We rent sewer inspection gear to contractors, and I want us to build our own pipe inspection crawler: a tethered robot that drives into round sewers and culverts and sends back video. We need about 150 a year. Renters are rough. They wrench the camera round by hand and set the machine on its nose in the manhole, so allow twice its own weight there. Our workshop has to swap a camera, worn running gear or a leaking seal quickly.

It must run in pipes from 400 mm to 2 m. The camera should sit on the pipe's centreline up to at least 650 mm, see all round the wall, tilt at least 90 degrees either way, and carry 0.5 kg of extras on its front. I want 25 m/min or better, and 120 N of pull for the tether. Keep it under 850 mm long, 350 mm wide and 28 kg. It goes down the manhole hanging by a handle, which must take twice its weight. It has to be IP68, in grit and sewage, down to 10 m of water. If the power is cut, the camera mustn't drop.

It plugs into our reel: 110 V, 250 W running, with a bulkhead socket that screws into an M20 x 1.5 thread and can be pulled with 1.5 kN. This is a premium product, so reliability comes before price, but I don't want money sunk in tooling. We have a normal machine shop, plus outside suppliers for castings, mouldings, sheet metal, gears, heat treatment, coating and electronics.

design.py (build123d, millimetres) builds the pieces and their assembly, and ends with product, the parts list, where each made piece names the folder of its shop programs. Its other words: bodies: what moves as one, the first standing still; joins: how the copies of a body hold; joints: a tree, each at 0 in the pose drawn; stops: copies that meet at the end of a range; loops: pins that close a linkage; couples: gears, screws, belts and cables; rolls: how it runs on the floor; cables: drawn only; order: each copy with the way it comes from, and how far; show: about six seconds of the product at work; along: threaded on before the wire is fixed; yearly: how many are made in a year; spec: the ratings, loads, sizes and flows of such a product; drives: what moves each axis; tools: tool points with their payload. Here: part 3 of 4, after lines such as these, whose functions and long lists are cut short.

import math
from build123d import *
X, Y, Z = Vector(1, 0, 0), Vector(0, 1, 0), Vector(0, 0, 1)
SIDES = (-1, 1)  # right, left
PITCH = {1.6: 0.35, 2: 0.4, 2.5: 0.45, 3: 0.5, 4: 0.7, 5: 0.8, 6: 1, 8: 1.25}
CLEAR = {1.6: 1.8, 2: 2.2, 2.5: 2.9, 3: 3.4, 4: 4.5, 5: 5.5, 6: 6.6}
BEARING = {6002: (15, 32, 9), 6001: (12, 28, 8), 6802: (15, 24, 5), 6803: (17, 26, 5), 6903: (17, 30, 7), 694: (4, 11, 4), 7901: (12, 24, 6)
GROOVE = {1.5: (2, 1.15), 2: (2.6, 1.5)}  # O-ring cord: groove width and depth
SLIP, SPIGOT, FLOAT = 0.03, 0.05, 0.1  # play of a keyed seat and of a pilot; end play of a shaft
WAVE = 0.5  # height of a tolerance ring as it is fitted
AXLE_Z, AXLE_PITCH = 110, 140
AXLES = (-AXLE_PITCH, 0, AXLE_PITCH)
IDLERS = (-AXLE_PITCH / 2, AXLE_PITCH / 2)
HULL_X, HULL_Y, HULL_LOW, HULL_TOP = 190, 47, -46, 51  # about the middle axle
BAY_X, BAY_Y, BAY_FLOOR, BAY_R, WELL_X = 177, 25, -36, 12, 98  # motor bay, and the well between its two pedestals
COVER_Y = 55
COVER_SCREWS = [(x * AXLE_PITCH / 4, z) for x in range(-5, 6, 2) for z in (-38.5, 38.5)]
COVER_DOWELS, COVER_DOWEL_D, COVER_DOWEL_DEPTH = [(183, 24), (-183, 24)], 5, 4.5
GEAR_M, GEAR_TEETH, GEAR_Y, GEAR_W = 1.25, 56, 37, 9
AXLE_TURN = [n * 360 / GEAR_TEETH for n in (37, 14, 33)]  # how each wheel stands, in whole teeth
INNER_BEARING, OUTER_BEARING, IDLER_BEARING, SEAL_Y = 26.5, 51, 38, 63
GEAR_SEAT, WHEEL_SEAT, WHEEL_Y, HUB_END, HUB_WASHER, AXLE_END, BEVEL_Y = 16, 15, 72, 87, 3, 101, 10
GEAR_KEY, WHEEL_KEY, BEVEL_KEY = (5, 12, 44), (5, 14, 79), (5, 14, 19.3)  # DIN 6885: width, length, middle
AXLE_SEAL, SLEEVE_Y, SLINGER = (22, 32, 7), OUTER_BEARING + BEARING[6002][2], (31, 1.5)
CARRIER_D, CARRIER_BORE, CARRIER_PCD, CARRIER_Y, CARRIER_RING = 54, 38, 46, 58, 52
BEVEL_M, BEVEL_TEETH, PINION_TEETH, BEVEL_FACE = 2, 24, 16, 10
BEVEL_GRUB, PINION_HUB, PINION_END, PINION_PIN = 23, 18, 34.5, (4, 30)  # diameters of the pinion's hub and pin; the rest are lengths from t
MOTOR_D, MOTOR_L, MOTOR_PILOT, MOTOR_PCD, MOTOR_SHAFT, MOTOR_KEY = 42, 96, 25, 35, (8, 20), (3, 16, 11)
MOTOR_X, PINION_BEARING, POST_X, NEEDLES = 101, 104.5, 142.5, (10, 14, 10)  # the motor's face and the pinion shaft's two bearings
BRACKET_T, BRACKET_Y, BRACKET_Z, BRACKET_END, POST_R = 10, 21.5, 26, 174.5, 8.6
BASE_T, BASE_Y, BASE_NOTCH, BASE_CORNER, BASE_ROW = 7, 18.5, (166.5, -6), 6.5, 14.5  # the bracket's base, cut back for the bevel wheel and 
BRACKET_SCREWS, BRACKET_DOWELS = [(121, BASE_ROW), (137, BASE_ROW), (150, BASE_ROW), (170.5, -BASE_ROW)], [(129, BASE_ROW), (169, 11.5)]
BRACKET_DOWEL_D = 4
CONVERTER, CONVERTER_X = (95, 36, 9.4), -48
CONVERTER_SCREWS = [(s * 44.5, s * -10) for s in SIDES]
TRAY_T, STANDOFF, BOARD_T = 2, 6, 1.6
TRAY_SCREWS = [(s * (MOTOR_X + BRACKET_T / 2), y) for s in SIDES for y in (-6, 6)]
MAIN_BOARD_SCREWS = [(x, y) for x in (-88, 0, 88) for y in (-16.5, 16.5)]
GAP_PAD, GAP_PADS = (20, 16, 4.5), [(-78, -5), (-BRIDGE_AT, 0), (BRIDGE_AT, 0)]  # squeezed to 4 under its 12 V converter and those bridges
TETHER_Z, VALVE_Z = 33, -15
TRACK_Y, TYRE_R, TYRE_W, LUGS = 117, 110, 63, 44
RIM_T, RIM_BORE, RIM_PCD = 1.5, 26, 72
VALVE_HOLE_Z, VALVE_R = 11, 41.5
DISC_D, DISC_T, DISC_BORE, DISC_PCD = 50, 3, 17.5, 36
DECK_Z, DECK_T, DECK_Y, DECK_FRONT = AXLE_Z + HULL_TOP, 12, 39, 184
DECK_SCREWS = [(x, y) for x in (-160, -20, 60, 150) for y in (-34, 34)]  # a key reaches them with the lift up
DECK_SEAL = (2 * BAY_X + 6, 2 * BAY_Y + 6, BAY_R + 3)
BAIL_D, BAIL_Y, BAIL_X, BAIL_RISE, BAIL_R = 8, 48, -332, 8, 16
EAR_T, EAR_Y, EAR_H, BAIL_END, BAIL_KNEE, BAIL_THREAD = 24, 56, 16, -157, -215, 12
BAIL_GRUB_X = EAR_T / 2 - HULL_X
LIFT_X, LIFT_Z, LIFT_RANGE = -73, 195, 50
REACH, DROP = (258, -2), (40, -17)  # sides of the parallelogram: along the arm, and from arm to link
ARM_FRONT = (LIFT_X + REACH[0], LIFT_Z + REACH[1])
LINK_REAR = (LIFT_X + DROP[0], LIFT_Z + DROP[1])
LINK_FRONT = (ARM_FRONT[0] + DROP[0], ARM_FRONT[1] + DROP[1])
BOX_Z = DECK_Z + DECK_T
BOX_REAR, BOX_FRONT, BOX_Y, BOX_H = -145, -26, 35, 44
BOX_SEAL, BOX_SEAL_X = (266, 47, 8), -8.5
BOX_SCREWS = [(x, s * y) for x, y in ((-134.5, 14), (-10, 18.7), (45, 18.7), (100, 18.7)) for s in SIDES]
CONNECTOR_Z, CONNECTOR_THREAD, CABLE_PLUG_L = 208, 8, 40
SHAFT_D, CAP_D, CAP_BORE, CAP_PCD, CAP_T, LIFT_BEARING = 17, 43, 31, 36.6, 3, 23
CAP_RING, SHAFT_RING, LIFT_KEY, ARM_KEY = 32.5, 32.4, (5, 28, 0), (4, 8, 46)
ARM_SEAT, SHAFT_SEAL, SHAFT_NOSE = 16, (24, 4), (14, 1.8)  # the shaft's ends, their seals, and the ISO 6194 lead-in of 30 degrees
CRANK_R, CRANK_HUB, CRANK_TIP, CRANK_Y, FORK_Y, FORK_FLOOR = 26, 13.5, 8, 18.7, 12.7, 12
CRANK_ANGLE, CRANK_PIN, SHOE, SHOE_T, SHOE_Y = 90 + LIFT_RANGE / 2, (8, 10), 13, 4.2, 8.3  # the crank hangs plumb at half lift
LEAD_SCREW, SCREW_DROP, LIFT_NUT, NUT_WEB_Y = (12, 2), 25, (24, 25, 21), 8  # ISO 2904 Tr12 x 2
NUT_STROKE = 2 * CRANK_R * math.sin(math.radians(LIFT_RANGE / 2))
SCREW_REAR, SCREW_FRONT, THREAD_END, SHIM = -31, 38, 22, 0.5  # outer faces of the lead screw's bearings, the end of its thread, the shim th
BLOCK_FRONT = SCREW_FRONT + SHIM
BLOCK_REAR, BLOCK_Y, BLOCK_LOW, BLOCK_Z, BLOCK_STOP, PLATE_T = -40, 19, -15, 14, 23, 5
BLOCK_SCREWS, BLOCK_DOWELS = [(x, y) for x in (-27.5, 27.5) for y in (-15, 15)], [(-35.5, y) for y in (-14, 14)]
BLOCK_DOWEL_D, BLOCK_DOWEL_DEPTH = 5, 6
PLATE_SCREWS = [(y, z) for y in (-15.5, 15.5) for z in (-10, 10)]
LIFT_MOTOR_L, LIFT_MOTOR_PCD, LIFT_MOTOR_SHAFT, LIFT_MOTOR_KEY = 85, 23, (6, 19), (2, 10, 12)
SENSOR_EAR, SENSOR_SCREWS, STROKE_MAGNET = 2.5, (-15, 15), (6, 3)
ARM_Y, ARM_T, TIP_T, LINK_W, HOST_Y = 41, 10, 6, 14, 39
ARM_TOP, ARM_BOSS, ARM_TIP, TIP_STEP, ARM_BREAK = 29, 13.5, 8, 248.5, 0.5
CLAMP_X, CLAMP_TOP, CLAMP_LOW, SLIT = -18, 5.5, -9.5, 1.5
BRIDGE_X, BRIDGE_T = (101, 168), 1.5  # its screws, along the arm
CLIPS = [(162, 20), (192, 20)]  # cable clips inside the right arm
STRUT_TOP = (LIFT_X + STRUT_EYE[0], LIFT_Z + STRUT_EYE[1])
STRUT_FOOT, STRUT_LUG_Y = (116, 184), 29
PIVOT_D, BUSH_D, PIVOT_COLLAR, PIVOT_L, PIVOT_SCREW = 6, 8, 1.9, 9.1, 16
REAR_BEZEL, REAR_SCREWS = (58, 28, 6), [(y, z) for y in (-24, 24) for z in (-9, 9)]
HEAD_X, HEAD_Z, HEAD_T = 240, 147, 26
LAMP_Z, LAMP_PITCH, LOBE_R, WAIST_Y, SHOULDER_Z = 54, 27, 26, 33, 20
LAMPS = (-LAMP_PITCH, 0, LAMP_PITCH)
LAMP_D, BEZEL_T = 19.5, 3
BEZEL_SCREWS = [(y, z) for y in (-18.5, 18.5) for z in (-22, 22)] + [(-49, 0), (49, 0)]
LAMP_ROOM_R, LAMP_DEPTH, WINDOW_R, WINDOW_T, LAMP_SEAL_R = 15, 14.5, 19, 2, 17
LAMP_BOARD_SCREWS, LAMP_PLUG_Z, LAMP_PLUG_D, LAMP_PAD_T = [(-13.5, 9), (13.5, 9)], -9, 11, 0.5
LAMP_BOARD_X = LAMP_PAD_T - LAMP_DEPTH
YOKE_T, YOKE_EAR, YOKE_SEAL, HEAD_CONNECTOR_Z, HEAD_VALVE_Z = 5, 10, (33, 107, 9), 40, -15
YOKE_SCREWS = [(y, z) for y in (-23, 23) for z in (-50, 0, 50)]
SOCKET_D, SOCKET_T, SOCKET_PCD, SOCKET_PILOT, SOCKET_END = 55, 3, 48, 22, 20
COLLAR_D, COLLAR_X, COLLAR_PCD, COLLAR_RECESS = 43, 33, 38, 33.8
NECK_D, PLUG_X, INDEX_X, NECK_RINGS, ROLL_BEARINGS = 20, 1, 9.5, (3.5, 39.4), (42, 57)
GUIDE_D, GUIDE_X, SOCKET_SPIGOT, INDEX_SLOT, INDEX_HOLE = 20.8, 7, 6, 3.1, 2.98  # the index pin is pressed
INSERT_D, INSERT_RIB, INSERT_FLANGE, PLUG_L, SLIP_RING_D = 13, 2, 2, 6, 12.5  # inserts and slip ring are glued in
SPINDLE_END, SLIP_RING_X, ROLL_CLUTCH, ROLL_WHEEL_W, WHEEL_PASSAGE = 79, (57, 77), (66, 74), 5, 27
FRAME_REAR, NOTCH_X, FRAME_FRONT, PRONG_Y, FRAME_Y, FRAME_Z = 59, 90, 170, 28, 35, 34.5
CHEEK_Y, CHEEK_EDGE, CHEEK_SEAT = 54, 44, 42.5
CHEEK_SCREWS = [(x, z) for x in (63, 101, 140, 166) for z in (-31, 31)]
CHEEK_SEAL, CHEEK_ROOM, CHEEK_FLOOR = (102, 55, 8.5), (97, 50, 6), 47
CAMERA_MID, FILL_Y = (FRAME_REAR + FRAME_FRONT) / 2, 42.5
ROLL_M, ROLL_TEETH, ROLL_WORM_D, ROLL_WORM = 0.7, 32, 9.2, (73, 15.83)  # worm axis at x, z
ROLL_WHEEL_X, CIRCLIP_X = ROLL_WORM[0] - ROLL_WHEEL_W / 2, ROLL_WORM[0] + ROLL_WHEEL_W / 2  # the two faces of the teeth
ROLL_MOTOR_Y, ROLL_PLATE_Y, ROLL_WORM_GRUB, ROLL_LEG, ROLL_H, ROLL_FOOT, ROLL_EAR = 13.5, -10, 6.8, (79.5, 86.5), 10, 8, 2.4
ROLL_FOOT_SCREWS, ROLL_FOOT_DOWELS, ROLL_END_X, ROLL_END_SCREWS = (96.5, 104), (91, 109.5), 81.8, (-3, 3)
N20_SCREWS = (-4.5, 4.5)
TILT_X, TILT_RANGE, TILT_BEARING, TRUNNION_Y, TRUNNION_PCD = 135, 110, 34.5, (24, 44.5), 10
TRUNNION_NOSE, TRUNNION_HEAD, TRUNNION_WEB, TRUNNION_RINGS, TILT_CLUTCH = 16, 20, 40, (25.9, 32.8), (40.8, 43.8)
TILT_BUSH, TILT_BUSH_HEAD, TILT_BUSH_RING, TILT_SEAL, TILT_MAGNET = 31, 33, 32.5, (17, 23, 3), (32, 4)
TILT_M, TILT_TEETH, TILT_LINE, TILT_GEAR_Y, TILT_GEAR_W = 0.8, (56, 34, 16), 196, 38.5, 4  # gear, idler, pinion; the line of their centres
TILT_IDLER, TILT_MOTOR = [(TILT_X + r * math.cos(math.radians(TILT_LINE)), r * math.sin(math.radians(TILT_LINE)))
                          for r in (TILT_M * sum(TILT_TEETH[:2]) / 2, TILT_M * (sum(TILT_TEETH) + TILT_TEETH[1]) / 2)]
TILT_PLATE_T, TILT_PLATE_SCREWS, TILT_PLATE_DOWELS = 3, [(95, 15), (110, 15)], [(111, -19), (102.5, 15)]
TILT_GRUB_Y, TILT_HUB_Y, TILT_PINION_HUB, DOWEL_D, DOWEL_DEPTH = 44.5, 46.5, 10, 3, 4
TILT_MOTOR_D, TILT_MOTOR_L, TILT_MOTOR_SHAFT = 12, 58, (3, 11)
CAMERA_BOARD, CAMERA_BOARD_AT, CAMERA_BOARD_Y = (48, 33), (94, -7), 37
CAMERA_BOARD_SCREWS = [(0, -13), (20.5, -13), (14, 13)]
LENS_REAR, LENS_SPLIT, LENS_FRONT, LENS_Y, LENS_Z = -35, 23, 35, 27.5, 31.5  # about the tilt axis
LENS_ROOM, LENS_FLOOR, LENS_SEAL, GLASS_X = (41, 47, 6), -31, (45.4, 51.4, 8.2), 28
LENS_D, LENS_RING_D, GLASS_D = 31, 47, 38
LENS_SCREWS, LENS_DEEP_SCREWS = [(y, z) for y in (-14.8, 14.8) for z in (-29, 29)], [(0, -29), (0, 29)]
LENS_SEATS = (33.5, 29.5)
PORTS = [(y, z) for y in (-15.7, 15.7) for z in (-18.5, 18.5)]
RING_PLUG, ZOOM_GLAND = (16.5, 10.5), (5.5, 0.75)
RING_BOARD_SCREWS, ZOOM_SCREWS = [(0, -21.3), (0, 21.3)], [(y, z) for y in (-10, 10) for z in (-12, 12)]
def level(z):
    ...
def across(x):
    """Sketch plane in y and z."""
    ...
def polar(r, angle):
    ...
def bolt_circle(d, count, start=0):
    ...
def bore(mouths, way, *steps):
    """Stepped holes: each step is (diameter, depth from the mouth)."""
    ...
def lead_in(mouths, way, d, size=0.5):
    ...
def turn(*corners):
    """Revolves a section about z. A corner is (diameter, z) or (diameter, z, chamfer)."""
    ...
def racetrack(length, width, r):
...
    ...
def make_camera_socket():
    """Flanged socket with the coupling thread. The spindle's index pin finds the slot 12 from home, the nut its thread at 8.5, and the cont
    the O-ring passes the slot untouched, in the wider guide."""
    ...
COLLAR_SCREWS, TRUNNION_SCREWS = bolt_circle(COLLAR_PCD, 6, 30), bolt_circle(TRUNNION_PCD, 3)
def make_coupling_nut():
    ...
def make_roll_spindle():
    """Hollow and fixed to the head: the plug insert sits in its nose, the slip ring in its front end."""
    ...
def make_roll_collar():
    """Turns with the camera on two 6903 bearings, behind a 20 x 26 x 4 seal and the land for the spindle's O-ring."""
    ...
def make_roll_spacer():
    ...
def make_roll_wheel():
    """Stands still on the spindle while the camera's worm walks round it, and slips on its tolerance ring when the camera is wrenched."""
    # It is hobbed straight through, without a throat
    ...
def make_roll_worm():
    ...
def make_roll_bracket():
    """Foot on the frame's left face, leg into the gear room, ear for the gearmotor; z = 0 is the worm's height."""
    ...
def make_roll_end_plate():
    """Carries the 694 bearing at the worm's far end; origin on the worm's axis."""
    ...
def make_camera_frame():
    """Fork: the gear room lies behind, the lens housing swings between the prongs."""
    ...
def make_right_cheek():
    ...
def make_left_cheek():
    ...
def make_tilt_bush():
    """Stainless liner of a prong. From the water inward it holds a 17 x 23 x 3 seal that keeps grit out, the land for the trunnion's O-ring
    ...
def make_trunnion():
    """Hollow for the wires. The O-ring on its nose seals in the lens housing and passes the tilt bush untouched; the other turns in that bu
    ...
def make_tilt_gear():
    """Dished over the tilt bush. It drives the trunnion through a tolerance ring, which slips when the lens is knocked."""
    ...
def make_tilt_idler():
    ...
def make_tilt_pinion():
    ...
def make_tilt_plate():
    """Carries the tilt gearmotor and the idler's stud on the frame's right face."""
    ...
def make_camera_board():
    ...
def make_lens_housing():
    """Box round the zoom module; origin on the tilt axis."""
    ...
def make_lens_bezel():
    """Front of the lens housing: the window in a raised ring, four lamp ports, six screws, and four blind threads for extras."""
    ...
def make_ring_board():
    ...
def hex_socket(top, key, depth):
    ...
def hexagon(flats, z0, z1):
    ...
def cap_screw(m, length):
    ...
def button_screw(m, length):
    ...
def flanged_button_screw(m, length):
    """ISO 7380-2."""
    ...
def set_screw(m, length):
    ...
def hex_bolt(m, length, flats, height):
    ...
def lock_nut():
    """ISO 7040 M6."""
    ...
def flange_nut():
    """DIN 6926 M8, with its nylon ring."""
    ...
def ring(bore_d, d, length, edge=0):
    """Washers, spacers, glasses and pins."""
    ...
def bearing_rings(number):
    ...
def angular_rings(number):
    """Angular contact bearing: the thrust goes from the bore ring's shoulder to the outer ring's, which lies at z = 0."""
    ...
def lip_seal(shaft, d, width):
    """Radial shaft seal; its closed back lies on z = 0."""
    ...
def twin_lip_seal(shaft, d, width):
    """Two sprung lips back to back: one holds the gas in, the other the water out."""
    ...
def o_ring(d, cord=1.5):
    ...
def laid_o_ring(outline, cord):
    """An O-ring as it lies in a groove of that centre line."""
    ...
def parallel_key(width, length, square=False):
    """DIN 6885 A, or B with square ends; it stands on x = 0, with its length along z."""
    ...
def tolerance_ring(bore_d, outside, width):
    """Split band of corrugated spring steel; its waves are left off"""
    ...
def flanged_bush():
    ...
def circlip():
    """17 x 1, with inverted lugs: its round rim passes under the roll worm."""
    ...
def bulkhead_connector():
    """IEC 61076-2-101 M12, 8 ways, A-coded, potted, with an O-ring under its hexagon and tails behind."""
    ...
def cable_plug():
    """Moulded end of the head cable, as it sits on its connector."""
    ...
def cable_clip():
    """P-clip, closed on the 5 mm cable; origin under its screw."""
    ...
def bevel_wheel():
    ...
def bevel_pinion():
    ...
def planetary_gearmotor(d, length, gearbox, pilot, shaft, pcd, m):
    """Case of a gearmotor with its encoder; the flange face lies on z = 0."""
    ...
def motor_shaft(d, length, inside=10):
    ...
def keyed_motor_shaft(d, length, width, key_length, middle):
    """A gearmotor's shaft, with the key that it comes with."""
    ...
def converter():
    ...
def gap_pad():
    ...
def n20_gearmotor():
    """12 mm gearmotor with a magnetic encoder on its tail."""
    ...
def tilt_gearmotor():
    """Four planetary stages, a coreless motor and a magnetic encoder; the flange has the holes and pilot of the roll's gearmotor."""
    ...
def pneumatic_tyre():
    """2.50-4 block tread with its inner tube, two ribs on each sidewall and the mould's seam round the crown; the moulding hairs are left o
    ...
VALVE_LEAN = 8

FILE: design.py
def tyre_valve():
    """TR87 bent valve with its cap."""
    stem = Vector(math.sin(math.radians(VALVE_LEAN)), 0, math.cos(math.radians(VALVE_LEAN)))
    knee = Vector(VALVE_R - 1, 0, VALVE_HOLE_Z)
    with BuildPart() as valve:
        with BuildLine() as path:
            FilletPolyline(knee + X * 11, knee, knee + stem * 20, radius=4)
        with BuildSketch(Plane(knee + X * 11, z_dir=-X)):
            Circle(3)
        sweep(path=path.line)
        with BuildSketch(Plane(knee + X * 11, z_dir=-X)):
            Circle(4)
        extrude(amount=5.5)
        with BuildSketch(Plane(knee + stem * 15, z_dir=stem)):
            Circle(4.5)
        extrude(amount=13)
        chamfer(valve.faces().sort_by(Axis(knee, stem))[-1].edges(), 1.2)
    return valve.part


STRUT_L = math.dist(STRUT_TOP, STRUT_FOOT)


def gas_spring(rod):
    """Tube or rod of a gas spring, along x from the tube's eye."""
    eye = STRUT_L if rod else 0
    with BuildPart() as part:
        with Locations((eye, 0, 0)):
            Cylinder(5, 5.5)
        for d, start, end in [(3, 16, STRUT_L - 4)] if rod else [(5, 4, 10), (10, 10, STRUT_L - 22)]:
            with BuildSketch(across(start)):
                Circle(d / 2)
            extrude(amount=end - start)
        if not rod:
            bore([(16, 0, 0)], X, (3.05, STRUT_L))
        bore([(eye, 0, -3)], Z, (PIVOT_D, 6))
    return part.part


def tether_socket():
    """Keyed 10-way bulkhead socket, M20 x 1.5, with the coupling thread that anchors the tether."""
    with BuildPart() as socket:
        turn((0, -12), (20, -12, 1), (20, 0), (27, 0), (27, 2), (22, 2), (22, 24, 1), (16, 24), (16, 12), (0, 12))
        hexagon(27, 2, 8)
        with BuildSketch(level(12)):
            with PolarLocations(5.5, 8):
                Circle(0.5)
            with PolarLocations(2, 2):
                Circle(0.8)
            with Locations((0, 8)):
                Rectangle(2, 2)
        extrude(amount=8)
    return socket.part


def fill_valve():
    with BuildPart() as valve:
        turn((0, -8), (8, -8, 0.6), (8, 0), (7.7, 5), (7.7, 8), (10, 8), (10, 18, 1), (0, 18))
        hexagon(12, 0, 5)
    return valve.part


def fill_plug():
    with BuildPart() as plug:
        turn((0, -7), (8, -7, 0.6), (8, 0), (15, 0), (15, 1.8, 0.8), (0, 1.8))
        hex_socket(1.8, 4, 3.5)
    return plug.part


def rear_camera():
    with BuildPart() as camera:
        turn((0, -22), (13.9, -22, 0.5), (13.9, 0), (18, 0), (18, 2), (9, 2), (6, 0.5), (0, 0.5))
    return camera.part


def stroke_sensor():
    """Reads the nut's magnet through the block's floor."""
    with BuildPart() as head:
        Box(24, 12, 4, align=(Align.CENTER, Align.CENTER, Align.MIN))
        Box(36, 12, SENSOR_EAR, align=(Align.CENTER, Align.CENTER, Align.MIN))
        bore([(x, 0, 0) for x in SENSOR_SCREWS], Z, (CLEAR[2], SENSOR_EAR))
    return head.part


def lamp_reflector():
    """Faceted 20 mm reflector; its foot is stuck on the lamp board, and under the window it holds that down on its pad."""
    height = -LAMP_BOARD_X - WINDOW_T - BOARD_T
    with BuildPart() as reflector:
        turn((0, 0), (11, 0), (20.6, height - 1), (20.6, height), (0, height))
        for z, r in ((0, 3.3), (2.5, 4.6), (6.5, 7.6), (height, 9.8)):
            with BuildSketch(level(z)):
                RegularPolygon(r, 12)
        loft(ruled=True, mode=Mode.SUBTRACT)
    return reflector.part


def contact_insert(plug):
    """8-way insert of the camera coupling, clocked by its rib: pins in the spindle, sockets in the head, where a flange takes their push."""
    start, end = (PLUG_X, PLUG_X + PLUG_L) if plug else (-SOCKET_SPIGOT, PLUG_X - 0.5)
    contacts = bolt_circle(8, 8)
    with BuildPart() as insert:
        with BuildSketch(level(start)):
            Circle(INSERT_D / 2)
            with Locations((0, INSERT_D / 2)):
                Circle(INSERT_RIB / 2)
        extrude(amount=end - start)
        with BuildSketch(level(PLUG_X)):
            with Locations(*contacts):
                Circle(0.5)
        extrude(amount=-5, mode=Mode.ADD if plug else Mode.SUBTRACT)
        if not plug:
            turn((0, start - 4), (INSERT_D, start - 4), (INSERT_D, start - INSERT_FLANGE), (18, start - INSERT_FLANGE), (18, start), (0, start))
            lead_in([(x, y, end) for x, y in contacts], -Z, 1, 0.5)
    return insert.part


def slip_ring_case():
    with BuildPart() as case:
        turn((0, -20), (SLIP_RING_D, -20, 0.4), (SLIP_RING_D, 0), (5.04, 0), (5.04, -14), (0, -14))
    return case.part


def shoulder_screw():
    """Shoulder 4 x 5, M3; z = 0 is the shoulder."""
    with BuildPart() as screw:
        turn((0, -7), (3, -7, 0.35), (3, 0), (4, 0), (4, 5), (7, 5), (7, 7.5, 0.3), (0, 7.5))
        hex_socket(7.5, 2, 1.5)
    return screw.part


def zoom_module():
    """10x block camera, 32 x 42; its back lies on x = 0."""
    with BuildPart() as module:
        with BuildSketch(across(0)):
            RectangleRounded(32, 42, 2)
        extrude(amount=48)
        with BuildSketch(across(48)):
            Circle(14.5)
        extrude(amount=10.5)
        lead_in([(58.5, 0, 0)], -X, 20, 3)
        bore([(0, y, z) for y, z in ZOOM_SCREWS], X, (3, 5))
    return module.part


# ================================================================ places
def at(point, way=Z, x_dir=None):
    """A frame whose z points along `way`."""
    return Location(Plane(point, x_dir=x_dir, z_dir=way))


def outward(s, x=0, z=0, angle=0):
    """A frame on the centre plane whose z points to side s and whose x stands at `angle` from forward toward up."""
    return at((x, 0, z), Y * s, (polar(1, angle)[0], 0, polar(1, angle)[1]))


def up(z):
    return Pos(0, 0, z)


def spots(points, z=0):
    return [Pos(x, y, z) for x, y in points]


FLIP, FORWARD = Rot(180, 0, 0), at((0, 0, 0), X, Y)
HULL, DECK, BOX = up(AXLE_Z), up(DECK_Z), up(BOX_Z)
DRIVES = [HULL, HULL * Rot(0, 0, 180)]  # right, left
FLANKS = [drive * outward(-1) for drive in DRIVES]
STUBS = [drive * outward(-1, x, 0, turned) for drive in DRIVES for x, turned in zip(AXLES, AXLE_TURN)]
BIG, SMALL, DRIVEN = [STUBS[k] for k in (0, 2, 3, 5)], STUBS[1::3], STUBS[2::3]
CARRIERS = [side * Pos(x, 0) for side in FLANKS for x in AXLES]
IDLER_PINS = [side * Pos(x, 0) for side in FLANKS for x in IDLERS]
WHEELS = [stub * up(TRACK_Y) for stub in BIG]
MESH = (AXLE_TURN[2] + 180 / BEVEL_TEETH) % (360 / BEVEL_TEETH) * BEVEL_TEETH / PINION_TEETH
MOTORS = [drive * at((MOTOR_X, 0, 0), X, -Y) for drive in DRIVES]
PINIONS = [drive * at((AXLE_PITCH, 0, 0), X, -Y) * Rot(0, 0, -MESH) for drive in DRIVES]
WELL = HULL * Pos(CONVERTER_X, 0, BAY_FLOOR)
TRAY = HULL * up(BRACKET_Z)
BAIL = DECK * up(EAR_H / 2)

LIFT = Pos(LIFT_X, 0, LIFT_Z)
LIFT_SHAFT = LIFT * outward(1)
CAPS = [LIFT * outward(-1), LIFT * outward(1, angle=180)]
CRANK = LIFT_SHAFT * Rot(0, 0, CRANK_ANGLE)
CRANK_EYE = (CRANK * Pos(CRANK_R, 0)).position
SHOES = [outward(s, CRANK_EYE.X, CRANK_EYE.Z) for s in SIDES]
BLOCK = LIFT * up(-SCREW_DROP)
NUT = BLOCK * Pos(-NUT_STROKE / 2, 0, 0)
LIFT_SCREW = BLOCK * at((0, 0, 0), X, -Y)
LIFT_MOTOR = BLOCK * at((BLOCK_FRONT + PLATE_T, 0, 0), -X, Z)
SENSOR = BLOCK * up(BLOCK_LOW) * FLIP
REAR_WINDOW = at((BOX_REAR, 0, LIFT_Z), -X, Y)
LINK_SLOPE = math.degrees(math.atan2(REACH[1], REACH[0]))
STRUT_SLOPE = math.degrees(math.atan2(STRUT_TOP[1] - STRUT_FOOT[1], STRUT_TOP[0] - STRUT_FOOT[0]))
STRUT_Y = STRUT_LUG_Y + 6
STRUTS = [outward(s, *STRUT_FOOT, STRUT_SLOPE) * up(STRUT_Y) for s in SIDES]
BUSHED = [outward(s, *pivot) for pivot in (ARM_FRONT, LINK_FRONT, LINK_REAR) for s in SIDES]
SLEEVES = [pivot * up(HOST_Y) for pivot in BUSHED] + [outward(s, *STRUT_FOOT) * up(STRUT_LUG_Y) for s in SIDES] + [outward(s, *STRUT_TOP) * up(ARM_Y) * FLIP for s in SIDES]
CLIP_SEATS = [LIFT * at((x, -ARM_Y, z), Y, -X) for x, z in CLIPS]
HEAD = Pos(HEAD_X, 0, HEAD_Z)
ROLL = HEAD * FORWARD
CONNECTORS = [at((BOX_FRONT, 0, CONNECTOR_Z), X, Y), HEAD * at((-HEAD_T - YOKE_T, 0, HEAD_CONNECTOR_Z), -X, Y)]
LOBES = [ROLL * Rot(0, 0, turned) * Pos(0, LAMP_Z) for turned in (0, 180)]
WORM = HEAD * at((ROLL_WORM[0], 0, ROLL_WORM[1]), Y, -Z)
ROLL_MOTOR = HEAD * at((ROLL_WORM[0], ROLL_MOTOR_Y, ROLL_WORM[1]), -Y, X)
END_PLATE = HEAD * at((ROLL_WORM[0], ROLL_PLATE_Y, ROLL_WORM[1]), -Y, X)
TILT = HEAD * Pos(TILT_X, 0, 0)
LENS = TILT * FORWARD
TRUNNIONS = [TILT * outward(s, angle=TILT_LINE) for s in SIDES]
PLATE = HEAD * outward(-1) * up(FRAME_Y)
PINION = HEAD * outward(-1, *TILT_MOTOR, TILT_LINE + 180)
TILT_DRIVE = HEAD * outward(-1, *TILT_MOTOR, 90) * up(FRAME_Y)
CAMERA_PCB = HEAD * outward(1, *CAMERA_BOARD_AT)
CAMERA_PCB_SCREWS = [(x, -z) for x, z in CAMERA_BOARD_SCREWS]
SQUEEZE = {cord: GROOVE[cord][1] / 2 for cord in GROOVE}  # an O-ring's middle under the face that it seals

if __name__ == "__main__":
    m16x4, m2x5, m2x6, m2x8, m2x10, m2x20 = [cap_screw(m, n) for m, n in ((1.6, 4), (2, 5), (2, 6), (2, 8), (2, 10), (2, 20))]
    m25 = {n: cap_screw(2.5, n) for n in (6, 8, 12, 16, 30)}
    m3 = {n: cap_screw(3, n) for n in (6, 8, 10, 12, 14)}
    m4 = {n: cap_screw(4, n) for n in (12, 14, 16, 20, 35)}
    button3x6, button3x8, button4x16, button5x10 = [button_screw(m, n) for m, n in ((3, 6), (3, 8), (4, PIVOT_SCREW), (5, 10))]
    b6002, b6001, b6802, b6803, b6903, b694 = [bearing_rings(n) for n in (6002, 6001, 6802, 6803, 6903, 694)]
    b7901, b708 = angular_rings(7901), angular_rings(708)
    gear_key, bevel_key, arm_key, wheel_key = *[parallel_key(*k[:2]) for k in (GEAR_KEY, BEVEL_KEY, ARM_KEY)], parallel_key(*WHEEL_KEY[:2], square=True)
    grub4x4, nut6, nut8 = set_screw(4, 4), lock_nut(), flange_nut()
    stub, drive_axle, axle_gear, idler_gear, carrier, idler_pin = make_stub_axle(), make_drive_axle(), make_axle_gear(), make_idler_gear(), make_bearing_carrier(), make_idler_pin()
    cover, cover_seal, bracket, wheel_bevel, pinion_bevel = make_side_cover(), laid_o_ring(gallery(2.5), 2), make_motor_bracket(), bevel_wheel(), bevel_pinion()
    drive_motor, drive_shaft = planetary_gearmotor(MOTOR_D, MOTOR_L, 50, MOTOR_PILOT - SPIGOT, MOTOR_SHAFT[0], MOTOR_PCD, 4), keyed_motor_shaft(*MOTOR_SHAFT, *MOTOR_KEY)
    pinion_shaft, seal_sleeve, shoe, tilt_bush = make_pinion_shaft(), make_seal_sleeve(), make_crank_shoe(), make_tilt_bush()
    connector, head_plug, flush_valve, zoom_screw = bulkhead_connector(), cable_plug(), fill_plug(), flanged_button_screw(3, 8)
    tyre, valve, rim, hub, disc, small_hub, small_tyre = pneumatic_tyre(), tyre_valve(), make_rim_half(), make_wheel_hub(), make_hub_disc(), make_small_hub(), make_small_tyre()
    cap, link, sleeve, bush, clip, strut_tube, strut_rod = make_shaft_cap(), make_link(), make_pivot_sleeve(), flanged_bush(), cable_clip(), gas_spring(False), gas_spring(True)
    bezel, window, lamp_pad, lamp_board, reflector, trunnion = make_lamp_bezel(), make_lamp_window(), make_lamp_pad(), make_lamp_board(), lamp_reflector(), make_trunnion()
    lamp_seal, cheek_seal = laid_o_ring(lamp_outline(LAMP_SEAL_R), 1.5), laid_o_ring(racetrack(*CHEEK_SEAL), 1.5)
    axle_seal, shaft_seal, rim_bolt = twin_lip_seal(*AXLE_SEAL), lip_seal(ARM_SEAT, *SHAFT_SEAL), hex_bolt(6, 12, 10, 4)

    assembly = Compound(children=[
        HULL * make_hull(),  # Hull-1
        *[STUBS[k] * stub for k in (0, 1, 3, 4)],  # Stub axle
        *[p * drive_axle for p in DRIVEN],  # Drive axle
        *[p * up(INNER_BEARING) * b6002[0] for p in CARRIERS],  # Inner bearing bore ring
        *[p * up(INNER_BEARING) * b6002[1] for p in CARRIERS],  # Inner bearing
        *[p * up(OUTER_BEARING) * b6002[0] for p in CARRIERS],  # Outer bearing bore ring
        *[p * up(OUTER_BEARING) * b6002[1] for p in CARRIERS],  # Outer bearing
        *[p * Pos(key_floor(GEAR_SEAT, GEAR_KEY[0]), 0, GEAR_KEY[2]) * gear_key for p in STUBS],  # Gear key
        *[p * axle_gear for p in STUBS],  # Axle gear
        *[p * Rot(0, 0, 180 / GEAR_TEETH) * idler_gear for p in IDLER_PINS],  # Idler gear
        *[p * up(IDLER_BEARING) * b6001[0] for p in IDLER_PINS],  # Idler bearing bore ring
        *[p * up(IDLER_BEARING) * b6001[1] for p in IDLER_PINS],  # Idler bearing
        *[p * Pos(key_floor(WHEEL_SEAT, BEVEL_KEY[0]), 0, BEVEL_KEY[2]) * bevel_key for p in DRIVEN],  # Bevel key
        *[p * wheel_bevel for p in DRIVEN],  # Bevel wheel
        *[p * at((0, -(WHEEL_SEAT - SLIP) / 2 - 4, BEVEL_GRUB), -Y) * grub4x4 for p in DRIVEN],  # Bevel set screw
        *[p * drive_motor for p in MOTORS],  # Drive motor
        *[p * Rot(0, 0, -MESH) * drive_shaft for p in MOTORS],  # Drive motor shaft
        *[p * pinion_shaft for p in PINIONS],  # Pinion shaft
        *[p * up(PINION_BEARING - AXLE_PITCH) * b6802[0] for p in PINIONS],  # Pinion bearing bore ring
        *[p * up(PINION_BEARING - MOTOR_X) * b6802[1] for p in MOTORS],  # Pinion bearing
        *[p * up(POST_X - MOTOR_X) * ring(NEEDLES[0] + 0.02, *NEEDLES[1:], 0.4) for p in MOTORS],  # Needle bearing
        *[p * pinion_bevel for p in PINIONS],  # Bevel pinion
        *[p * at((0, -8, PINION_PIN[1]), Y) * ring(2.2, PINION_PIN[0] + 0.08, 16, 0.4) for p in PINIONS],  # Pinion pin
        *[p * bracket for p in DRIVES],  # Motor bracket
        *[p * q * m4[16] for p in MOTORS for q in spots(bolt_circle(MOTOR_PCD, 4, 45), BRACKET_T)],  # Motor screw
        *[p * q * m4[16] for p in DRIVES for q in spots(BRACKET_SCREWS, BASE_T - BRACKET_Z)],  # Bracket screw
        *[p * q * ring(0, BRACKET_DOWEL_D, 20, 0.4) for p in DRIVES for q in spots(BRACKET_DOWELS, -BRACKET_Z - 6)],  # Bracket dowel
        WELL * converter(),  # Converter-1
        *[WELL * q * m3[14] for q in spots(CONVERTER_SCREWS, CONVERTER[2])],  # Converter screw
        *[p * up(HULL_Y - SQUEEZE[2]) * cover_seal for p in FLANKS],  # Cover seal
        *[p * q * ring(0, COVER_DOWEL_D, 10, 0.5) for p in FLANKS for q in spots(COVER_DOWELS, HULL_Y - 6)],  # Cover dowel
        *[p * cover for p in FLANKS],  # Side cover
        *[p * q * m4[12] for p in FLANKS for q in spots(COVER_SCREWS, COVER_Y - 4)],  # Cover screw
        *[p * carrier for p in CARRIERS],  # Bearing carrier
        *[p * idler_pin for p in IDLER_PINS],  # Idler pin
        *[p * up(CARRIER_RING) * o_ring(35.5) for p in CARRIERS + IDLER_PINS],  # Carrier O-ring
        *[p * up(SEAL_Y) * axle_seal for p in CARRIERS],  # Axle seal
        *[p * q * m3[8] for p in CARRIERS + IDLER_PINS for q in spots(CARRIER_SCREWS, CARRIER_Y)],  # Carrier screw
        TRAY * make_board_tray(),  # Board tray-1
        *[TRAY * q * ring(3, 4.2, STANDOFF) for q in spots(MAIN_BOARD_SCREWS)],  # Standoff
        *[TRAY * q * m3[8] for q in spots(TRAY_SCREWS, TRAY_T)],  # Tray screw
        *[TRAY * q * gap_pad() for q in spots(GAP_PADS, TRAY_T)],  # Gap pad
        TRAY * up(STANDOFF) * make_main_board(),  # Main board-1
        *[TRAY * q * m3[6] for q in spots(MAIN_BOARD_SCREWS, STANDOFF + BOARD_T)],  # Main board screw
        HULL * at((-HULL_X, 0, TETHER_Z), -X, Y) * tether_socket(),  # Tether socket-1
        HULL * at((-HULL_X, 0, VALVE_Z), -X, Y) * fill_valve(),  # Fill valve-1

        *[p * seal_sleeve for p in STUBS],  # Seal sleeve
        *[p * up(SLEEVE_Y + GROOVE[1.5][0] / 2) * o_ring(15) for p in STUBS],  # Sleeve O-ring
        *[p * Pos(key_floor(WHEEL_SEAT, WHEEL_KEY[0]), 0, WHEEL_KEY[2]) * wheel_key for p in STUBS],  # Wheel key
        *[p * hub for p in BIG],  # Wheel hub
        *[p * up(HUB_END) * ring(8.4, 20, HUB_WASHER) for p in BIG],  # Hub washer
        *[p * up(HUB_END + HUB_WASHER) * nut8 for p in BIG],  # Hub nut
        *[p * tyre for p in WHEELS],  # Tyre
        *[p * valve for p in WHEELS],  # Tyre valve
        *[p * side * rim for p in WHEELS for side in (Rot(0, 0, 0), FLIP)],  # Rim half
        *[p * q * rim_bolt for p in WHEELS for q in spots(RIM_BOLTS, RIM_T)],  # Rim bolt
        *[p * FLIP * q * nut6 for p in WHEELS for q in spots(RIM_BOLTS, RIM_T)],  # Rim nut
        *[p * up(RIM_T) * disc for p in WHEELS],  # Hub disc
        *[p * q * m4[12] for p in WHEELS for q in spots(DISC_SCREWS, RIM_T + DISC_T)],  # Disc screw
        *[p * small_hub for p in SMALL],  # Small hub
        *[p * small_tyre for p in SMALL],  # Small tyre
        *[p * up(HUB_END) * ring(8.4, 24, HUB_WASHER) for p in SMALL],  # Small wheel washer
        *[p * up(HUB_END + HUB_WASHER) * nut8 for p in SMALL],  # Small wheel nut

        DECK * up(-SQUEEZE[2]) * laid_o_ring(racetrack(*DECK_SEAL), 2),  # Deck seal-1
        DECK * make_deck(),  # Deck-1
        *[DECK * q * m4[16] for q in spots(DECK_SCREWS, DECK_T - 4)],  # Deck screw
        BAIL * make_bail(),  # Bail-1
        *[BAIL * at((EAR_T - HULL_X, s * BAIL_Y, 0), X, Y) * nut6 for s in SIDES],  # Bail nut
        *[BAIL * outward(s, BAIL_GRUB_X) * up(EAR_Y) * grub4x4 for s in SIDES],  # Bail set screw

        BOX * Pos(BOX_SEAL_X, 0, -SQUEEZE[2]) * laid_o_ring(racetrack(*BOX_SEAL), 2),  # Lift housing seal-1
        BOX * make_lift_housing(),  # Lift housing-1
        *[DECK * q * FLIP * m4[20] for q in spots(BOX_SCREWS)],  # Lift housing screw
        LIFT_SHAFT * make_lift_shaft(),  # Lift shaft-1
        LIFT_SHAFT * Pos(key_floor(SHAFT_D, LIFT_KEY[0]), 0, LIFT_KEY[2]) * parallel_key(*LIFT_KEY[:2]),  # Lift key-1
        CRANK * make_lift_crank(),  # Lift crank-1
        *[p * up(CRANK_Y - CRANK_PIN[1]) * ring(0, *CRANK_PIN, 0.5) for p in SHOES],  # Crank pin
        *[p * up(SHOE_Y) * shoe for p in SHOES],  # Crank shoe
        LIFT_SHAFT * up(-LIFT_BEARING) * make_lift_spacer(),  # Lift spacer-1
        *[p * up(SHAFT_RING) * o_ring(13.5) for p in CAPS],  # Shaft O-ring
        *[p * cap for p in CAPS],  # Shaft cap
        *[p * up(LIFT_BEARING) * b6903[0] for p in CAPS],  # Lift bearing bore ring
        *[p * up(LIFT_BEARING) * b6903[1] for p in CAPS],  # Lift bearing
        *[p * up(CAP_RING) * o_ring(28.5) for p in CAPS],  # Cap O-ring
        *[p * up(BOX_Y + CAP_T - SHAFT_SEAL[1]) * shaft_seal for p in CAPS],  # Lift shaft seal
        *[p * q * button3x8 for p in CAPS for q in spots(CAP_SCREWS, BOX_Y + CAP_T)],  # Cap screw
        BLOCK * make_screw_block(),  # Screw block-1
        *[BLOCK * q * ring(0, BLOCK_DOWEL_D, 10, 0.5) for q in spots(BLOCK_DOWELS, BLOCK_Z - 5)],  # Block dowel
        NUT * make_lift_nut(),  # Lift nut-1
        NUT * up(-LIFT_NUT[2] / 2) * ring(0, *STROKE_MAGNET),  # Stroke magnet-1
        LIFT_SCREW * make_lift_screw(),  # Lift screw-1
        LIFT_SCREW * up(SCREW_REAR) * b708[0],  # Screw rear bearing bore ring-1
        LIFT_SCREW * up(SCREW_REAR) * b708[1],  # Screw rear bearing-1
        LIFT_SCREW * up(SCREW_FRONT) * FLIP * b7901[0],  # Screw front bearing bore ring-1
        LIFT_SCREW * up(SCREW_FRONT) * FLIP * b7901[1],  # Screw front bearing-1
        LIFT_SCREW * up(SCREW_FRONT) * ring(17, BEARING[7901][1] - FLOAT, SHIM),  # Bearing shim-1
        BLOCK * Pos(BLOCK_FRONT, 0, 0) * make_lift_motor_plate(),  # Lift motor plate-1
        LIFT_MOTOR * planetary_gearmotor(28, LIFT_MOTOR_L, 38, 16, LIFT_MOTOR_SHAFT[0], LIFT_MOTOR_PCD, 2.5),  # Lift motor-1
        LIFT_MOTOR * Rot(0, 0, -90) * keyed_motor_shaft(*LIFT_MOTOR_SHAFT, *LIFT_MOTOR_KEY),  # Lift motor shaft-1
        *[LIFT_MOTOR * q * m25[8] for q in spots(bolt_circle(LIFT_MOTOR_PCD, 4, 45), PLATE_T - 3)],  # Lift motor screw
        *[BLOCK * FORWARD * q * m3[10] for q in spots(PLATE_SCREWS, BLOCK_FRONT + PLATE_T)],  # Motor plate screw
        SENSOR * stroke_sensor(),  # Stroke sensor-1
        *[SENSOR * Pos(x, 0, SENSOR_EAR) * m2x6 for x in SENSOR_SCREWS],  # Sensor screw
        *[BLOCK * q * FLIP * m4[35] for q in spots(BLOCK_SCREWS, BLOCK_LOW)],  # Block screw
        REAR_WINDOW * rear_camera(),  # Rear camera-1
        REAR_WINDOW * up(2) * ring(0, 18, 2),  # Rear glass-1
        REAR_WINDOW * up(SQUEEZE[1.5]) * o_ring(21),  # Rear O-ring-1
        REAR_WINDOW * make_rear_bezel(),  # Rear bezel-1
        *[REAR_WINDOW * q * m3[12] for q in spots(REAR_SCREWS, REAR_BEZEL[2])],  # Rear bezel screw
        *[p * connector for p in CONNECTORS],  # Head connector
        *[p * head_plug for p in CONNECTORS],  # Head cable plug

        LIFT * make_right_arm(),  # Right arm-1
        LIFT * make_left_arm(),  # Left arm-1
        *[LIFT_SHAFT * Pos(key_floor(ARM_SEAT, ARM_KEY[0]), 0, s * ARM_KEY[2]) * arm_key for s in SIDES],  # Arm key
        *[LIFT * Pos(CLAMP_X, s * (ARM_Y + ARM_T / 2), CLAMP_TOP) * m4[14] for s in SIDES],  # Clamp screw
        *[p * up(ARM_Y + ARM_T) * ring(5.3, 20, 1.5) for p in CAPS],  # Shaft washer
        *[p * up(ARM_Y + ARM_T + 1.5) * button5x10 for p in CAPS],  # Shaft screw
        LIFT * up(ARM_TOP) * make_bridge(),  # Bridge-1
        *[LIFT * q * m3[8] for q in spots(BRIDGE_SCREWS, ARM_TOP + BRIDGE_T)],  # Bridge screw
        *[p * clip for p in CLIP_SEATS],  # Cable clip
        *[p * up(1) * button3x6 for p in CLIP_SEATS],  # Clip screw
        *[outward(s, *LINK_REAR, LINK_SLOPE) * up(ARM_Y) * link for s in SIDES],  # Link
        *[p * up(ARM_Y) * bush for p in BUSHED],  # Pivot bush
        *[p * sleeve for p in SLEEVES],  # Pivot sleeve
        *[p * up(PIVOT_L) * button4x16 for p in SLEEVES],  # Pivot screw
        *[p * strut_tube for p in STRUTS],  # Gas spring tube
        *[p * strut_rod for p in STRUTS],  # Gas spring rod

        HEAD * make_light_head(),  # Light head-1
        ROLL * up(SQUEEZE[1.5] - HEAD_T) * laid_o_ring(racetrack(*YOKE_SEAL), 1.5),  # Yoke seal-1
        HEAD * make_head_yoke(),  # Head yoke-1
        *[ROLL * q * FLIP * m4[12] for q in spots(YOKE_SCREWS, -HEAD_T - YOKE_T)],  # Yoke screw
        ROLL * Pos(0, HEAD_VALVE_Z, -HEAD_T - YOKE_T) * FLIP * flush_valve,  # Head valve-1
        *[p * up(-LAMP_DEPTH) * lamp_pad for p in LOBES],  # Lamp pad
        *[p * up(LAMP_BOARD_X) * lamp_board for p in LOBES],  # Lamp board
        *[p * q * m25[6] for p in LOBES for q in spots(LAMP_BOARD_SCREWS, LAMP_BOARD_X + BOARD_T)],  # Lamp board screw
        *[p * Pos(x, 0, LAMP_BOARD_X + BOARD_T) * reflector for p in LOBES for x in LAMPS],  # Reflector
        *[p * up(-WINDOW_T - SQUEEZE[1.5]) * lamp_seal for p in LOBES],  # Lamp seal
        *[p * up(-WINDOW_T) * window for p in LOBES],  # Lamp window
        *[p * bezel for p in LOBES],  # Lamp bezel
        *[p * q * m25[8] for p in LOBES for q in spots(BEZEL_SCREWS, BEZEL_T)],  # Bezel screw
        ROLL * make_camera_socket(),  # Camera socket-1
        ROLL * up(-3) * o_ring(19.5),  # Socket O-ring-1
        ROLL * contact_insert(False),  # Socket insert-1
        *[ROLL * q * m3[8] for q in spots(SOCKET_SCREWS, SOCKET_T)],  # Socket screw

        ROLL * make_roll_spindle(),  # Roll spindle-1
        ROLL * make_coupling_nut(),  # Coupling nut-1
        ROLL * contact_insert(True),  # Plug insert-1
        *[ROLL * up(x) * o_ring(17.5) for x in NECK_RINGS],  # Spindle O-ring
        ROLL * at((0, (GUIDE_D - SPIGOT) / 2 - 4, INDEX_X), Y) * ring(0, 3, 6, 0.3),  # Index pin-1
        ROLL * up(SLIP_RING_X[1]) * slip_ring_case(),  # Slip ring-1
        ROLL * up(SLIP_RING_X[1] - 14) * ring(0, 5, 16),  # Slip ring rotor-1
        ROLL * make_roll_collar(),  # Roll collar-1
        ROLL * up(COLLAR_X + 4) * FLIP * lip_seal(NECK_D, 26, 4),  # Roll seal-1
        *[ROLL * up(x) * b6903[0] for x in ROLL_BEARINGS],  # Roll bearing bore ring
        *[ROLL * up(x) * b6903[1] for x in ROLL_BEARINGS],  # Roll bearing
        ROLL * up(ROLL_BEARINGS[0] + BEARING[6903][2]) * make_roll_spacer(),  # Roll spacer-1
        ROLL * up(FRAME_REAR + SQUEEZE[1.5]) * o_ring(BEARING[6903][1]),  # Collar O-ring-1
        *[ROLL * q * FLIP * m25[30] for q in spots(COLLAR_SCREWS, COLLAR_X)],  # Collar screw
        ROLL * make_roll_wheel(),  # Roll wheel-1
        ROLL * up(ROLL_CLUTCH[0]) * tolerance_ring(SHAFT_D - 2 * WAVE, SHAFT_D + SLIP, ROLL_CLUTCH[1] - ROLL_CLUTCH[0]),  # Roll clutch ring-1
        ROLL * up(CIRCLIP_X) * circlip(),  # Circlip-1
        HEAD * make_camera_frame(),  # Camera frame-1
        HEAD * up(ROLL_WORM[1]) * make_roll_bracket(),  # Roll bracket-1
        *[HEAD * outward(1, x, ROLL_WORM[1]) * up(FRAME_Y + ROLL_FOOT) * m25[12] for x in ROLL_FOOT_SCREWS],  # Roll bracket screw
        *[HEAD * outward(1, x, ROLL_WORM[1]) * up(FRAME_Y - DOWEL_DEPTH) * ring(0, DOWEL_D, 14, 0.3) for x in ROLL_FOOT_DOWELS],  # Roll bracket dowel
        ROLL_MOTOR * n20_gearmotor(),  # Roll motor-1
        ROLL_MOTOR * Rot(0, 0, -90) * motor_shaft(3, 10, 5),  # Roll motor shaft-1
        *[ROLL_MOTOR * Pos(x, 0, ROLL_EAR) * m16x4 for x in N20_SCREWS],  # Roll motor screw
        WORM * make_roll_worm(),  # Roll worm-1
        WORM * at((-4, 0, ROLL_WORM_GRUB), -X) * set_screw(2, 3),  # Roll worm set screw-1
        END_PLATE * make_roll_end_plate(),  # Roll end plate-1
        END_PLATE * b694[0],  # Roll worm bearing bore ring-1
        END_PLATE * b694[1],  # Roll worm bearing-1
        *[END_PLATE * Pos(ROLL_END_X - ROLL_WORM[0], y, 5) * m2x10 for y in ROLL_END_SCREWS],  # End plate screw
        PLATE * make_tilt_plate(),  # Tilt plate-1

        *[PLATE * q * m25[6] for q in spots(TILT_PLATE_SCREWS, TILT_PLATE_T - 1)],  # Tilt plate screw
        *[PLATE * q * ring(0, DOWEL_D, 2 * TILT_PLATE_T, 0.3) for q in spots(TILT_PLATE_DOWELS, -TILT_PLATE_T)],  # Tilt plate dowel
        TILT_DRIVE * tilt_gearmotor(),  # Tilt motor-1
        PINION * up(FRAME_Y) * motor_shaft(*TILT_MOTOR_SHAFT, 5),  # Tilt motor shaft-1
        *[TILT_DRIVE * Pos(x, 0, TILT_PLATE_T - 1.6) * m16x4 for x in N20_SCREWS],  # Tilt motor screw
        PINION * make_tilt_pinion(),  # Tilt pinion-1
        PINION * at((-TILT_PINION_HUB / 2, 0, TILT_GRUB_Y), -X) * set_screw(2.5, 4),  # Tilt pinion set screw-1
        HEAD * outward(-1, *TILT_IDLER, TILT_LINE + 180 / TILT_TEETH[1]) * make_tilt_idler(),  # Tilt idler-1
        PLATE * Pos(*TILT_IDLER, TILT_PLATE_T) * shoulder_screw(),  # Idler stud-1
        TRUNNIONS[0] * make_tilt_gear(),  # Tilt gear-1
        TRUNNIONS[0] * up(TILT_CLUTCH[0]) * tolerance_ring(TRUNNION_HEAD - 2 * WAVE, TRUNNION_HEAD, TILT_CLUTCH[1] - TILT_CLUTCH[0]),  # Tilt clutch ring-1
        TRUNNIONS[1] * up(TRUNNION_Y[1]) * FLIP * ring(TRUNNION_HEAD + SLIP, *TILT_MAGNET),  # Tilt magnet-1
        *[p * tilt_bush for p in TRUNNIONS],  # Tilt bush
        *[p * up(TILT_BUSH_RING) * o_ring(28.5) for p in TRUNNIONS],  # Bush O-ring
        *[p * up(PRONG_Y + TILT_SEAL[2]) * FLIP * lip_seal(*TILT_SEAL) for p in TRUNNIONS],  # Tilt seal
        *[p * trunnion for p in TRUNNIONS],  # Trunnion
        TRUNNIONS[1] * up(TRUNNION_Y[0] + 0.5) * ring(4, 6, 15),  # Wire sleeve-1
        *[p * up(TRUNNION_RINGS[0]) * o_ring(13.5) for p in TRUNNIONS],  # Nose O-ring
        *[p * up(TRUNNION_RINGS[1]) * o_ring(14.5) for p in TRUNNIONS],  # Trunnion O-ring
        *[p * up(TILT_BEARING) * b6803[0] for p in TRUNNIONS],  # Tilt bearing bore ring
        *[p * up(TILT_BEARING) * b6803[1] for p in TRUNNIONS],  # Tilt bearing
        *[p * q * m2x20 for p in TRUNNIONS for q in spots(TRUNNION_SCREWS, TRUNNION_WEB)],  # Trunnion screw
        *[CAMERA_PCB * q * ring(2.2, 4, CAMERA_BOARD_Y - FRAME_Y) for q in spots(CAMERA_PCB_SCREWS, FRAME_Y)],  # Board spacer
        CAMERA_PCB * up(CAMERA_BOARD_Y) * make_camera_board(),  # Camera board-1
        *[CAMERA_PCB * q * m2x8 for q in spots(CAMERA_PCB_SCREWS, CAMERA_BOARD_Y + BOARD_T)],  # Camera board screw
        *[HEAD * outward(s, CAMERA_MID) * up(FRAME_Y - SQUEEZE[1.5]) * cheek_seal for s in SIDES],  # Cheek seal
        HEAD * make_right_cheek(),  # Right cheek-1
        HEAD * make_left_cheek(),  # Left cheek-1
        *[HEAD * outward(s, x, z) * up(CHEEK_SEAT) * m25[12] for s in SIDES for x, z in CHEEK_SCREWS],  # Cheek screw
        ROLL * Pos(-FILL_Y, 0, FRAME_FRONT) * flush_valve,  # Fill plug-1
        TILT * make_lens_housing(),  # Lens housing-1
        TILT * Pos(LENS_FLOOR, 0, 0) * zoom_module(),  # Zoom module-1
        *[LENS * q * o_ring(3, 1) for q in spots(ZOOM_SCREWS, LENS_REAR + ZOOM_GLAND[1] / 2)],  # Zoom screw O-ring
        *[LENS * q * FLIP * zoom_screw for q in spots(ZOOM_SCREWS, LENS_REAR)],  # Zoom screw
        LENS * up(LENS_SPLIT - SQUEEZE[1.5]) * laid_o_ring(racetrack(*LENS_SEAL), 1.5),  # Lens seal-1
        TILT * make_lens_bezel(),  # Lens bezel-1
        LENS * up(GLASS_X + 3 + SQUEEZE[1.5]) * o_ring(34),  # Glass O-ring-1
        LENS * up(GLASS_X) * ring(0, GLASS_D, 3),  # Lens glass-1
        *[LENS * q * ring(0, 8, 2) for q in spots(PORTS, GLASS_X + 2)],  # Port glass
        LENS * up(GLASS_X - BOARD_T) * make_ring_board(),  # Ring board-1
        *[LENS * q * FLIP * m2x5 for q in spots(RING_BOARD_SCREWS, GLASS_X - BOARD_T)],  # Ring board screw
        *[LENS * q * m25[16] for q in spots(LENS_SCREWS, LENS_SEATS[0])],  # Lens screw
        *[LENS * q * m25[12] for q in spots(LENS_DEEP_SCREWS, LENS_SEATS[1])],  # Lens deep screw
    ])


# ================================================================ product
def ids(name, *numbers):
    return [f"{name}-{n}" for n in numbers or (1,)]


def lot(name, count, which=1):
    """The which-th run of `count` copies."""
    return ids(name, *range(count * (which - 1) + 1, count * which + 1))


def ones(*names, n=1):
    return [f"{name}-{n}" for name in names]


def made(material, finish, *names):
    return {name: {"folder": name.lower().replace(" ", "_"), "material": material, "finish": finish} for name in names}


def bought(what, *names, **more):
    return {name: {"bought": what, **more} for name in names}


def bearings(number, *names):
    return bought(f"BEARING {number}", *names, *[f"{name} bore ring" for name in names])


def special_bearing(what, name):
    return bought(what, name, f"{name} bore ring", **HARD)


def thread(d, pitch, start, end, male=False):
    return {"male": male, "d": d, "pitch": pitch, "from": list(start), "to": list(end)}


def flange_threads(points, m, depth):
    return [thread(m, PITCH[m], (x, y, 0), (x, y, -depth)) for x, y in points]


def way_of(place, local=Z):
    return [round(v, 6) for v in (place * Pos(local)).position - place.position]


def put(copies, way=None, travel=30, **more):
    return {"put": copies, **({"from": list(way), "travel": travel} if way is not None else {}), **more}


def path(copies, *moves):
    return {"put": copies, "path": [list(move) for move in moves]}


def unit(name, *steps):
    return {"group": name, "steps": list(steps)}


def pair(name, n=1):
    """Both rings of a bearing."""
    return ones(name, f"{name} bore ring", n=n)


def hinge(name, on, moves, place, axis, **more):
    return {"name": name, "type": "hinge", "on": on, "moves": moves, "at": list(place.position), "axis": list(axis), **more}


def side_point(pivot, s=0):
    return Pos(pivot[0], s * (ARM_Y + TIP_T / 2), pivot[1])


ALU, STAINLESS, BRONZE, CASE_STEEL = "aluminium 6061-T6", "stainless steel 303", "phosphor bronze", "case-hardening steel 16MnCr5"
SHAFTING = "stainless steel 420"  # bar as sold, quenched and tempered: it yields at 600 MPa
GOLD, SILVER, BLACK, BRIGHT = "#dba75c anodised aluminium", "#b9bcbe anodised aluminium", "#1b1b1e anodised aluminium", "stainless steel"
RUBBER = {"material": "rubber NBR", "finish": "black rubber"}
SEAL = {"material": "rubber FKM", "finish": "black rubber"}
A2 = {"material": "stainless steel 304", "finish": BRIGHT}
KEY_STEEL = {"material": "steel C45", "finish": "steel"}
HARD = {"material": "bearing steel 100Cr6", "finish": "steel"}
BAND = {"material": "spring steel", "finish": "steel", "flexible": True}
GLASS = {"material": "glass", "finish": "clear"}
HANDS = ("right", "left")
AXLE_NAMES = [f"{side} {place}" for side, places in zip(HANDS, (("rear", "middle", "front"), ("front", "middle", "rear"))) for place in places]
IDLER_NAMES = [f"{AXLE_NAMES[k]} idler" for k in (0, 2, 3, 5)]
AXLE_COPIES = ids("Stub axle", 1, 2) + ids("Drive axle", 1) + ids("Stub axle", 3, 4) + ids("Drive axle", 2)
BIG_AXLES, SMALL_AXLES, DRIVE_AXLES = (1, 3, 4, 6), (2, 5), (3, 6)
DRIVE_MOTOR = "brushless DC motor 42 mm 36 V 70 W with 66:1 planetary gearbox and open-collector Hall encoder"
LIFT_GEARMOTOR = "DC motor 28 mm 12 V 15 W 10600 rpm with 189:1 planetary gearbox and 3.3 V encoder"
ROLL_GEARMOTOR = "DC motor 12 mm 12 V 1 W with 150:1 gearbox and 3.3 V encoder"
TILT_GEARMOTOR = "coreless DC motor 12 mm 12 V 2 W with 256:1 steel planetary gearbox (0.3 N m, 0.45 for a short time) and 3.3 V encoder"
GAS_SPRING = "stainless gas spring 3/10, stroke 60, 20 N, with eyes"

PIECES = {
    **made(ALU, GOLD, "Hull", "Side cover", "Bearing carrier", "Idler pin", "Lift housing", "Shaft cap", "Rear bezel", "Light head", "Head yoke", "Lamp bezel",
           "Camera frame", "Right cheek", "Left cheek", "Lens housing", "Lens bezel"),
    **made(ALU, SILVER, "Wheel hub", "Hub disc", "Small hub", "Right arm", "Left arm", "Link"),
    **made(ALU, BLACK, "Deck"),
    **made(ALU, "aluminium", "Motor bracket", "Screw block", "Lift motor plate", "Lift spacer", "Roll spacer", "Roll bracket", "Roll end plate", "Tilt plate"),
    **made(SHAFTING, BRIGHT, "Stub axle", "Drive axle", "Lift shaft", "Pivot sleeve", "Seal sleeve"),
    **made(STAINLESS, BRIGHT, "Camera socket", "Coupling nut", "Roll spindle", "Roll collar", "Roll worm", "Trunnion", "Tilt bush"),
    **made("FR4", "green", "Main board", "Lamp board", "Camera board", "Ring board"), **made("silicone", "grey rubber", "Lamp pad"),
    **made("aluminium 5052-H32", "aluminium", "Board tray"), **made("aluminium 5052-H32", SILVER, "Bridge"),
    **made("steel C45", "blackened steel", "Axle gear", "Idler gear", "Lift crank", "Crank shoe"), **made("alloy steel 42CrMo4", "blackened steel", "Lift screw"),
    **made(CASE_STEEL, "steel", "Pinion shaft"),
    **made(BRONZE, "bronze", "Lift nut", "Roll wheel", "Tilt idler"), **made("brass C360", "brass", "Tilt gear", "Tilt pinion"),
    **made("PC", "clear", "Lamp window"), **made("rubber NR", "#26272b rubber", "Small tyre"),
    **made("steel DC01", "#f0cf12 paint", "Rim half"), **made(SHAFTING, "#2a2b2c paint", "Bail"),

    **bearings(6002, "Inner bearing", "Outer bearing"), **bearings(6001, "Idler bearing"), **bearings(6803, "Tilt bearing"), **bearings(6903, "Lift bearing", "Roll bearing"),
    **bearings(6802, "Pinion bearing"), **special_bearing("ball bearing 694, 4 x 11 x 4", "Roll worm bearing"),
    **special_bearing("angular contact ball bearing 708 A, 8 x 22 x 7", "Screw rear bearing"), **special_bearing("angular contact ball bearing 7901 A, 12 x 24 x 6", "Screw front bearing"),
    **bought("drawn cup needle bearing HK1010, 10 x 14 x 10", "Needle bearing", **HARD, grams=4),
    **bought("ISO4762 M1.6x4", "Roll motor screw", "Tilt motor screw", **A2), **bought("ISO4762 M2x5", "Ring board screw", **A2),
    **bought("ISO4762 M2x6", "Sensor screw", **A2), **bought("ISO4762 M2x8", "Camera board screw", **A2), **bought("ISO4762 M2x10", "End plate screw", **A2),
    **bought("ISO4762 M2x20", "Trunnion screw", **A2),
    **bought("ISO4762 M2.5x6", "Lamp board screw", "Tilt plate screw", **A2),
    **bought("ISO4762 M2.5x8", "Lift motor screw", "Bezel screw", **A2), **bought("ISO4762 M2.5x12", "Cheek screw", "Lens deep screw", "Roll bracket screw", **A2),
    **bought("ISO4762 M2.5x16", "Lens screw", **A2), **bought("ISO4762 M2.5x30", "Collar screw", **A2),
    **bought("ISO4762 M3x6", "Main board screw", **A2), **bought("ISO4762 M3x8", "Carrier screw", "Tray screw", "Bridge screw", "Socket screw", **A2),
    **bought("ISO4762 M3x10", "Motor plate screw", **A2), **bought("ISO4762 M3x12", "Rear bezel screw", **A2), **bought("ISO4762 M3x14", "Converter screw", **A2),
    **bought("ISO4762 M4x12", "Cover screw", "Disc screw", "Yoke screw", **A2), **bought("ISO4762 M4x14", "Clamp screw", **A2),
    **bought("ISO4762 M4x16", "Deck screw", "Motor screw", "Bracket screw", **A2), **bought("ISO4762 M4x20", "Lift housing screw", **A2), **bought("ISO4762 M4x35", "Block screw", **A2),
    **bought("ISO7380 M3x6", "Clip screw", **A2), **bought("ISO7380 M3x8", "Cap screw", **A2), **bought("ISO7380 M4x16", "Pivot screw", **A2), **bought("ISO7380 M5x10", "Shaft screw", **A2),
    **bought("flanged button screw ISO 7380-2 M3 x 8", "Zoom screw", **A2, threads=[thread(3, 0.5, (0, 0, 0), (0, 0, -8), male=True)]),
    **bought("ISO4026 M4x4", "Bevel set screw"), **bought("ISO4026 M4x4", "Bail set screw", **A2),
    **bought("ISO4026 M2x3", "Roll worm set screw"), **bought("ISO4026 M2.5x4", "Tilt pinion set screw"),
    **bought("ISO4017 M6x12", "Rim bolt", **A2), **bought("ISO7040 M6", "Rim nut", "Bail nut", **A2),
    **bought("flange lock nut DIN 6926 M8", "Hub nut", "Small wheel nut", **A2, threads=[thread(8, 1.25, (0, 0, 0), (0, 0, 9.4))]),
    **bought("thick washer 8.4 x 24 x 3", "Small wheel washer", **A2), **bought("thick washer 8.4 x 20 x 3", "Hub washer", **A2),
    **bought("shim ring DIN 988 17 x 24 x 0.5", "Bearing shim", material="spring steel", finish="steel"),
    **bought("washer 5.3 x 20 x 1.5, black stainless", "Shaft washer", material="stainless steel 304", finish="blackened steel"),
    **bought("ISO2338 5x10", "Cover dowel", "Block dowel"), **bought("ISO2338 4x20", "Bracket dowel"), **bought("ISO2338 3x14", "Roll bracket dowel"), **bought("ISO2338 3x6", "Tilt plate dowel"),
    **bought("ISO2338 3x6", "Index pin", **A2), **bought("STANDOFF M3x6", "Standoff"),
    **bought("hardened dowel pin ISO 8734 8 x 10", "Crank pin", **HARD), **bought("coiled spring pin ISO 8748 4 x 16", "Pinion pin", material="spring steel", finish="blackened steel"),
    **bought("tolerance ring 17 x 8, torque limiter, slips at 1.5 N m", "Roll clutch ring", **BAND), **bought("tolerance ring 20 x 3, torque limiter, slips at 1.1 N m", "Tilt clutch ring", **BAND),
    **bought("nylon spacer 2.2 x 4 x 2", "Board spacer", material="PA6", finish="white plastic"),
    **bought("shoulder screw 4 x 5, M3", "Idler stud", **A2, threads=[thread(3, 0.5, (0, 0, 0), (0, 0, -7), male=True)]),
    **bought("circlip with inverted lugs AV 17 x 1", "Circlip", material="spring steel", finish="blackened steel", flexible=True),
    **bought("parallel key DIN 6885 A 5 x 5 x 12", "Gear key", **KEY_STEEL), **bought("parallel key DIN 6885 A 5 x 5 x 14", "Bevel key", **KEY_STEEL),
    **bought("parallel key DIN 6885 A 5 x 5 x 28", "Lift key", **KEY_STEEL),
    **bought("stainless parallel key DIN 6885 B 5 x 5 x 14", "Wheel key", **A2), **bought("stainless parallel key DIN 6885 A 4 x 4 x 8", "Arm key", **A2),
    **bought("flanged polymer plain bearing 6 x 8 x 7", "Pivot bush", material="acetal (POM)", finish="black plastic"),
    **bought("ORING 35.5x1.5", "Carrier O-ring"), **bought("ORING 30x1.5", "Collar O-ring"), **bought("ORING 28.5x1.5", "Cap O-ring", "Bush O-ring"), **bought("ORING 21x1.5", "Rear O-ring"),
    **bought("ORING 19.5x1.5", "Socket O-ring"), **bought("ORING 17.5x1.5", "Spindle O-ring"), **bought("ORING 14.5x1.5", "Trunnion O-ring"), **bought("ORING 34x1.5", "Glass O-ring"),
    **bought("ORING 15x1.5", "Sleeve O-ring"), **bought("ORING 13.5x1.5", "Nose O-ring", "Shaft O-ring"), **bought("ORING 3x1", "Zoom screw O-ring"),
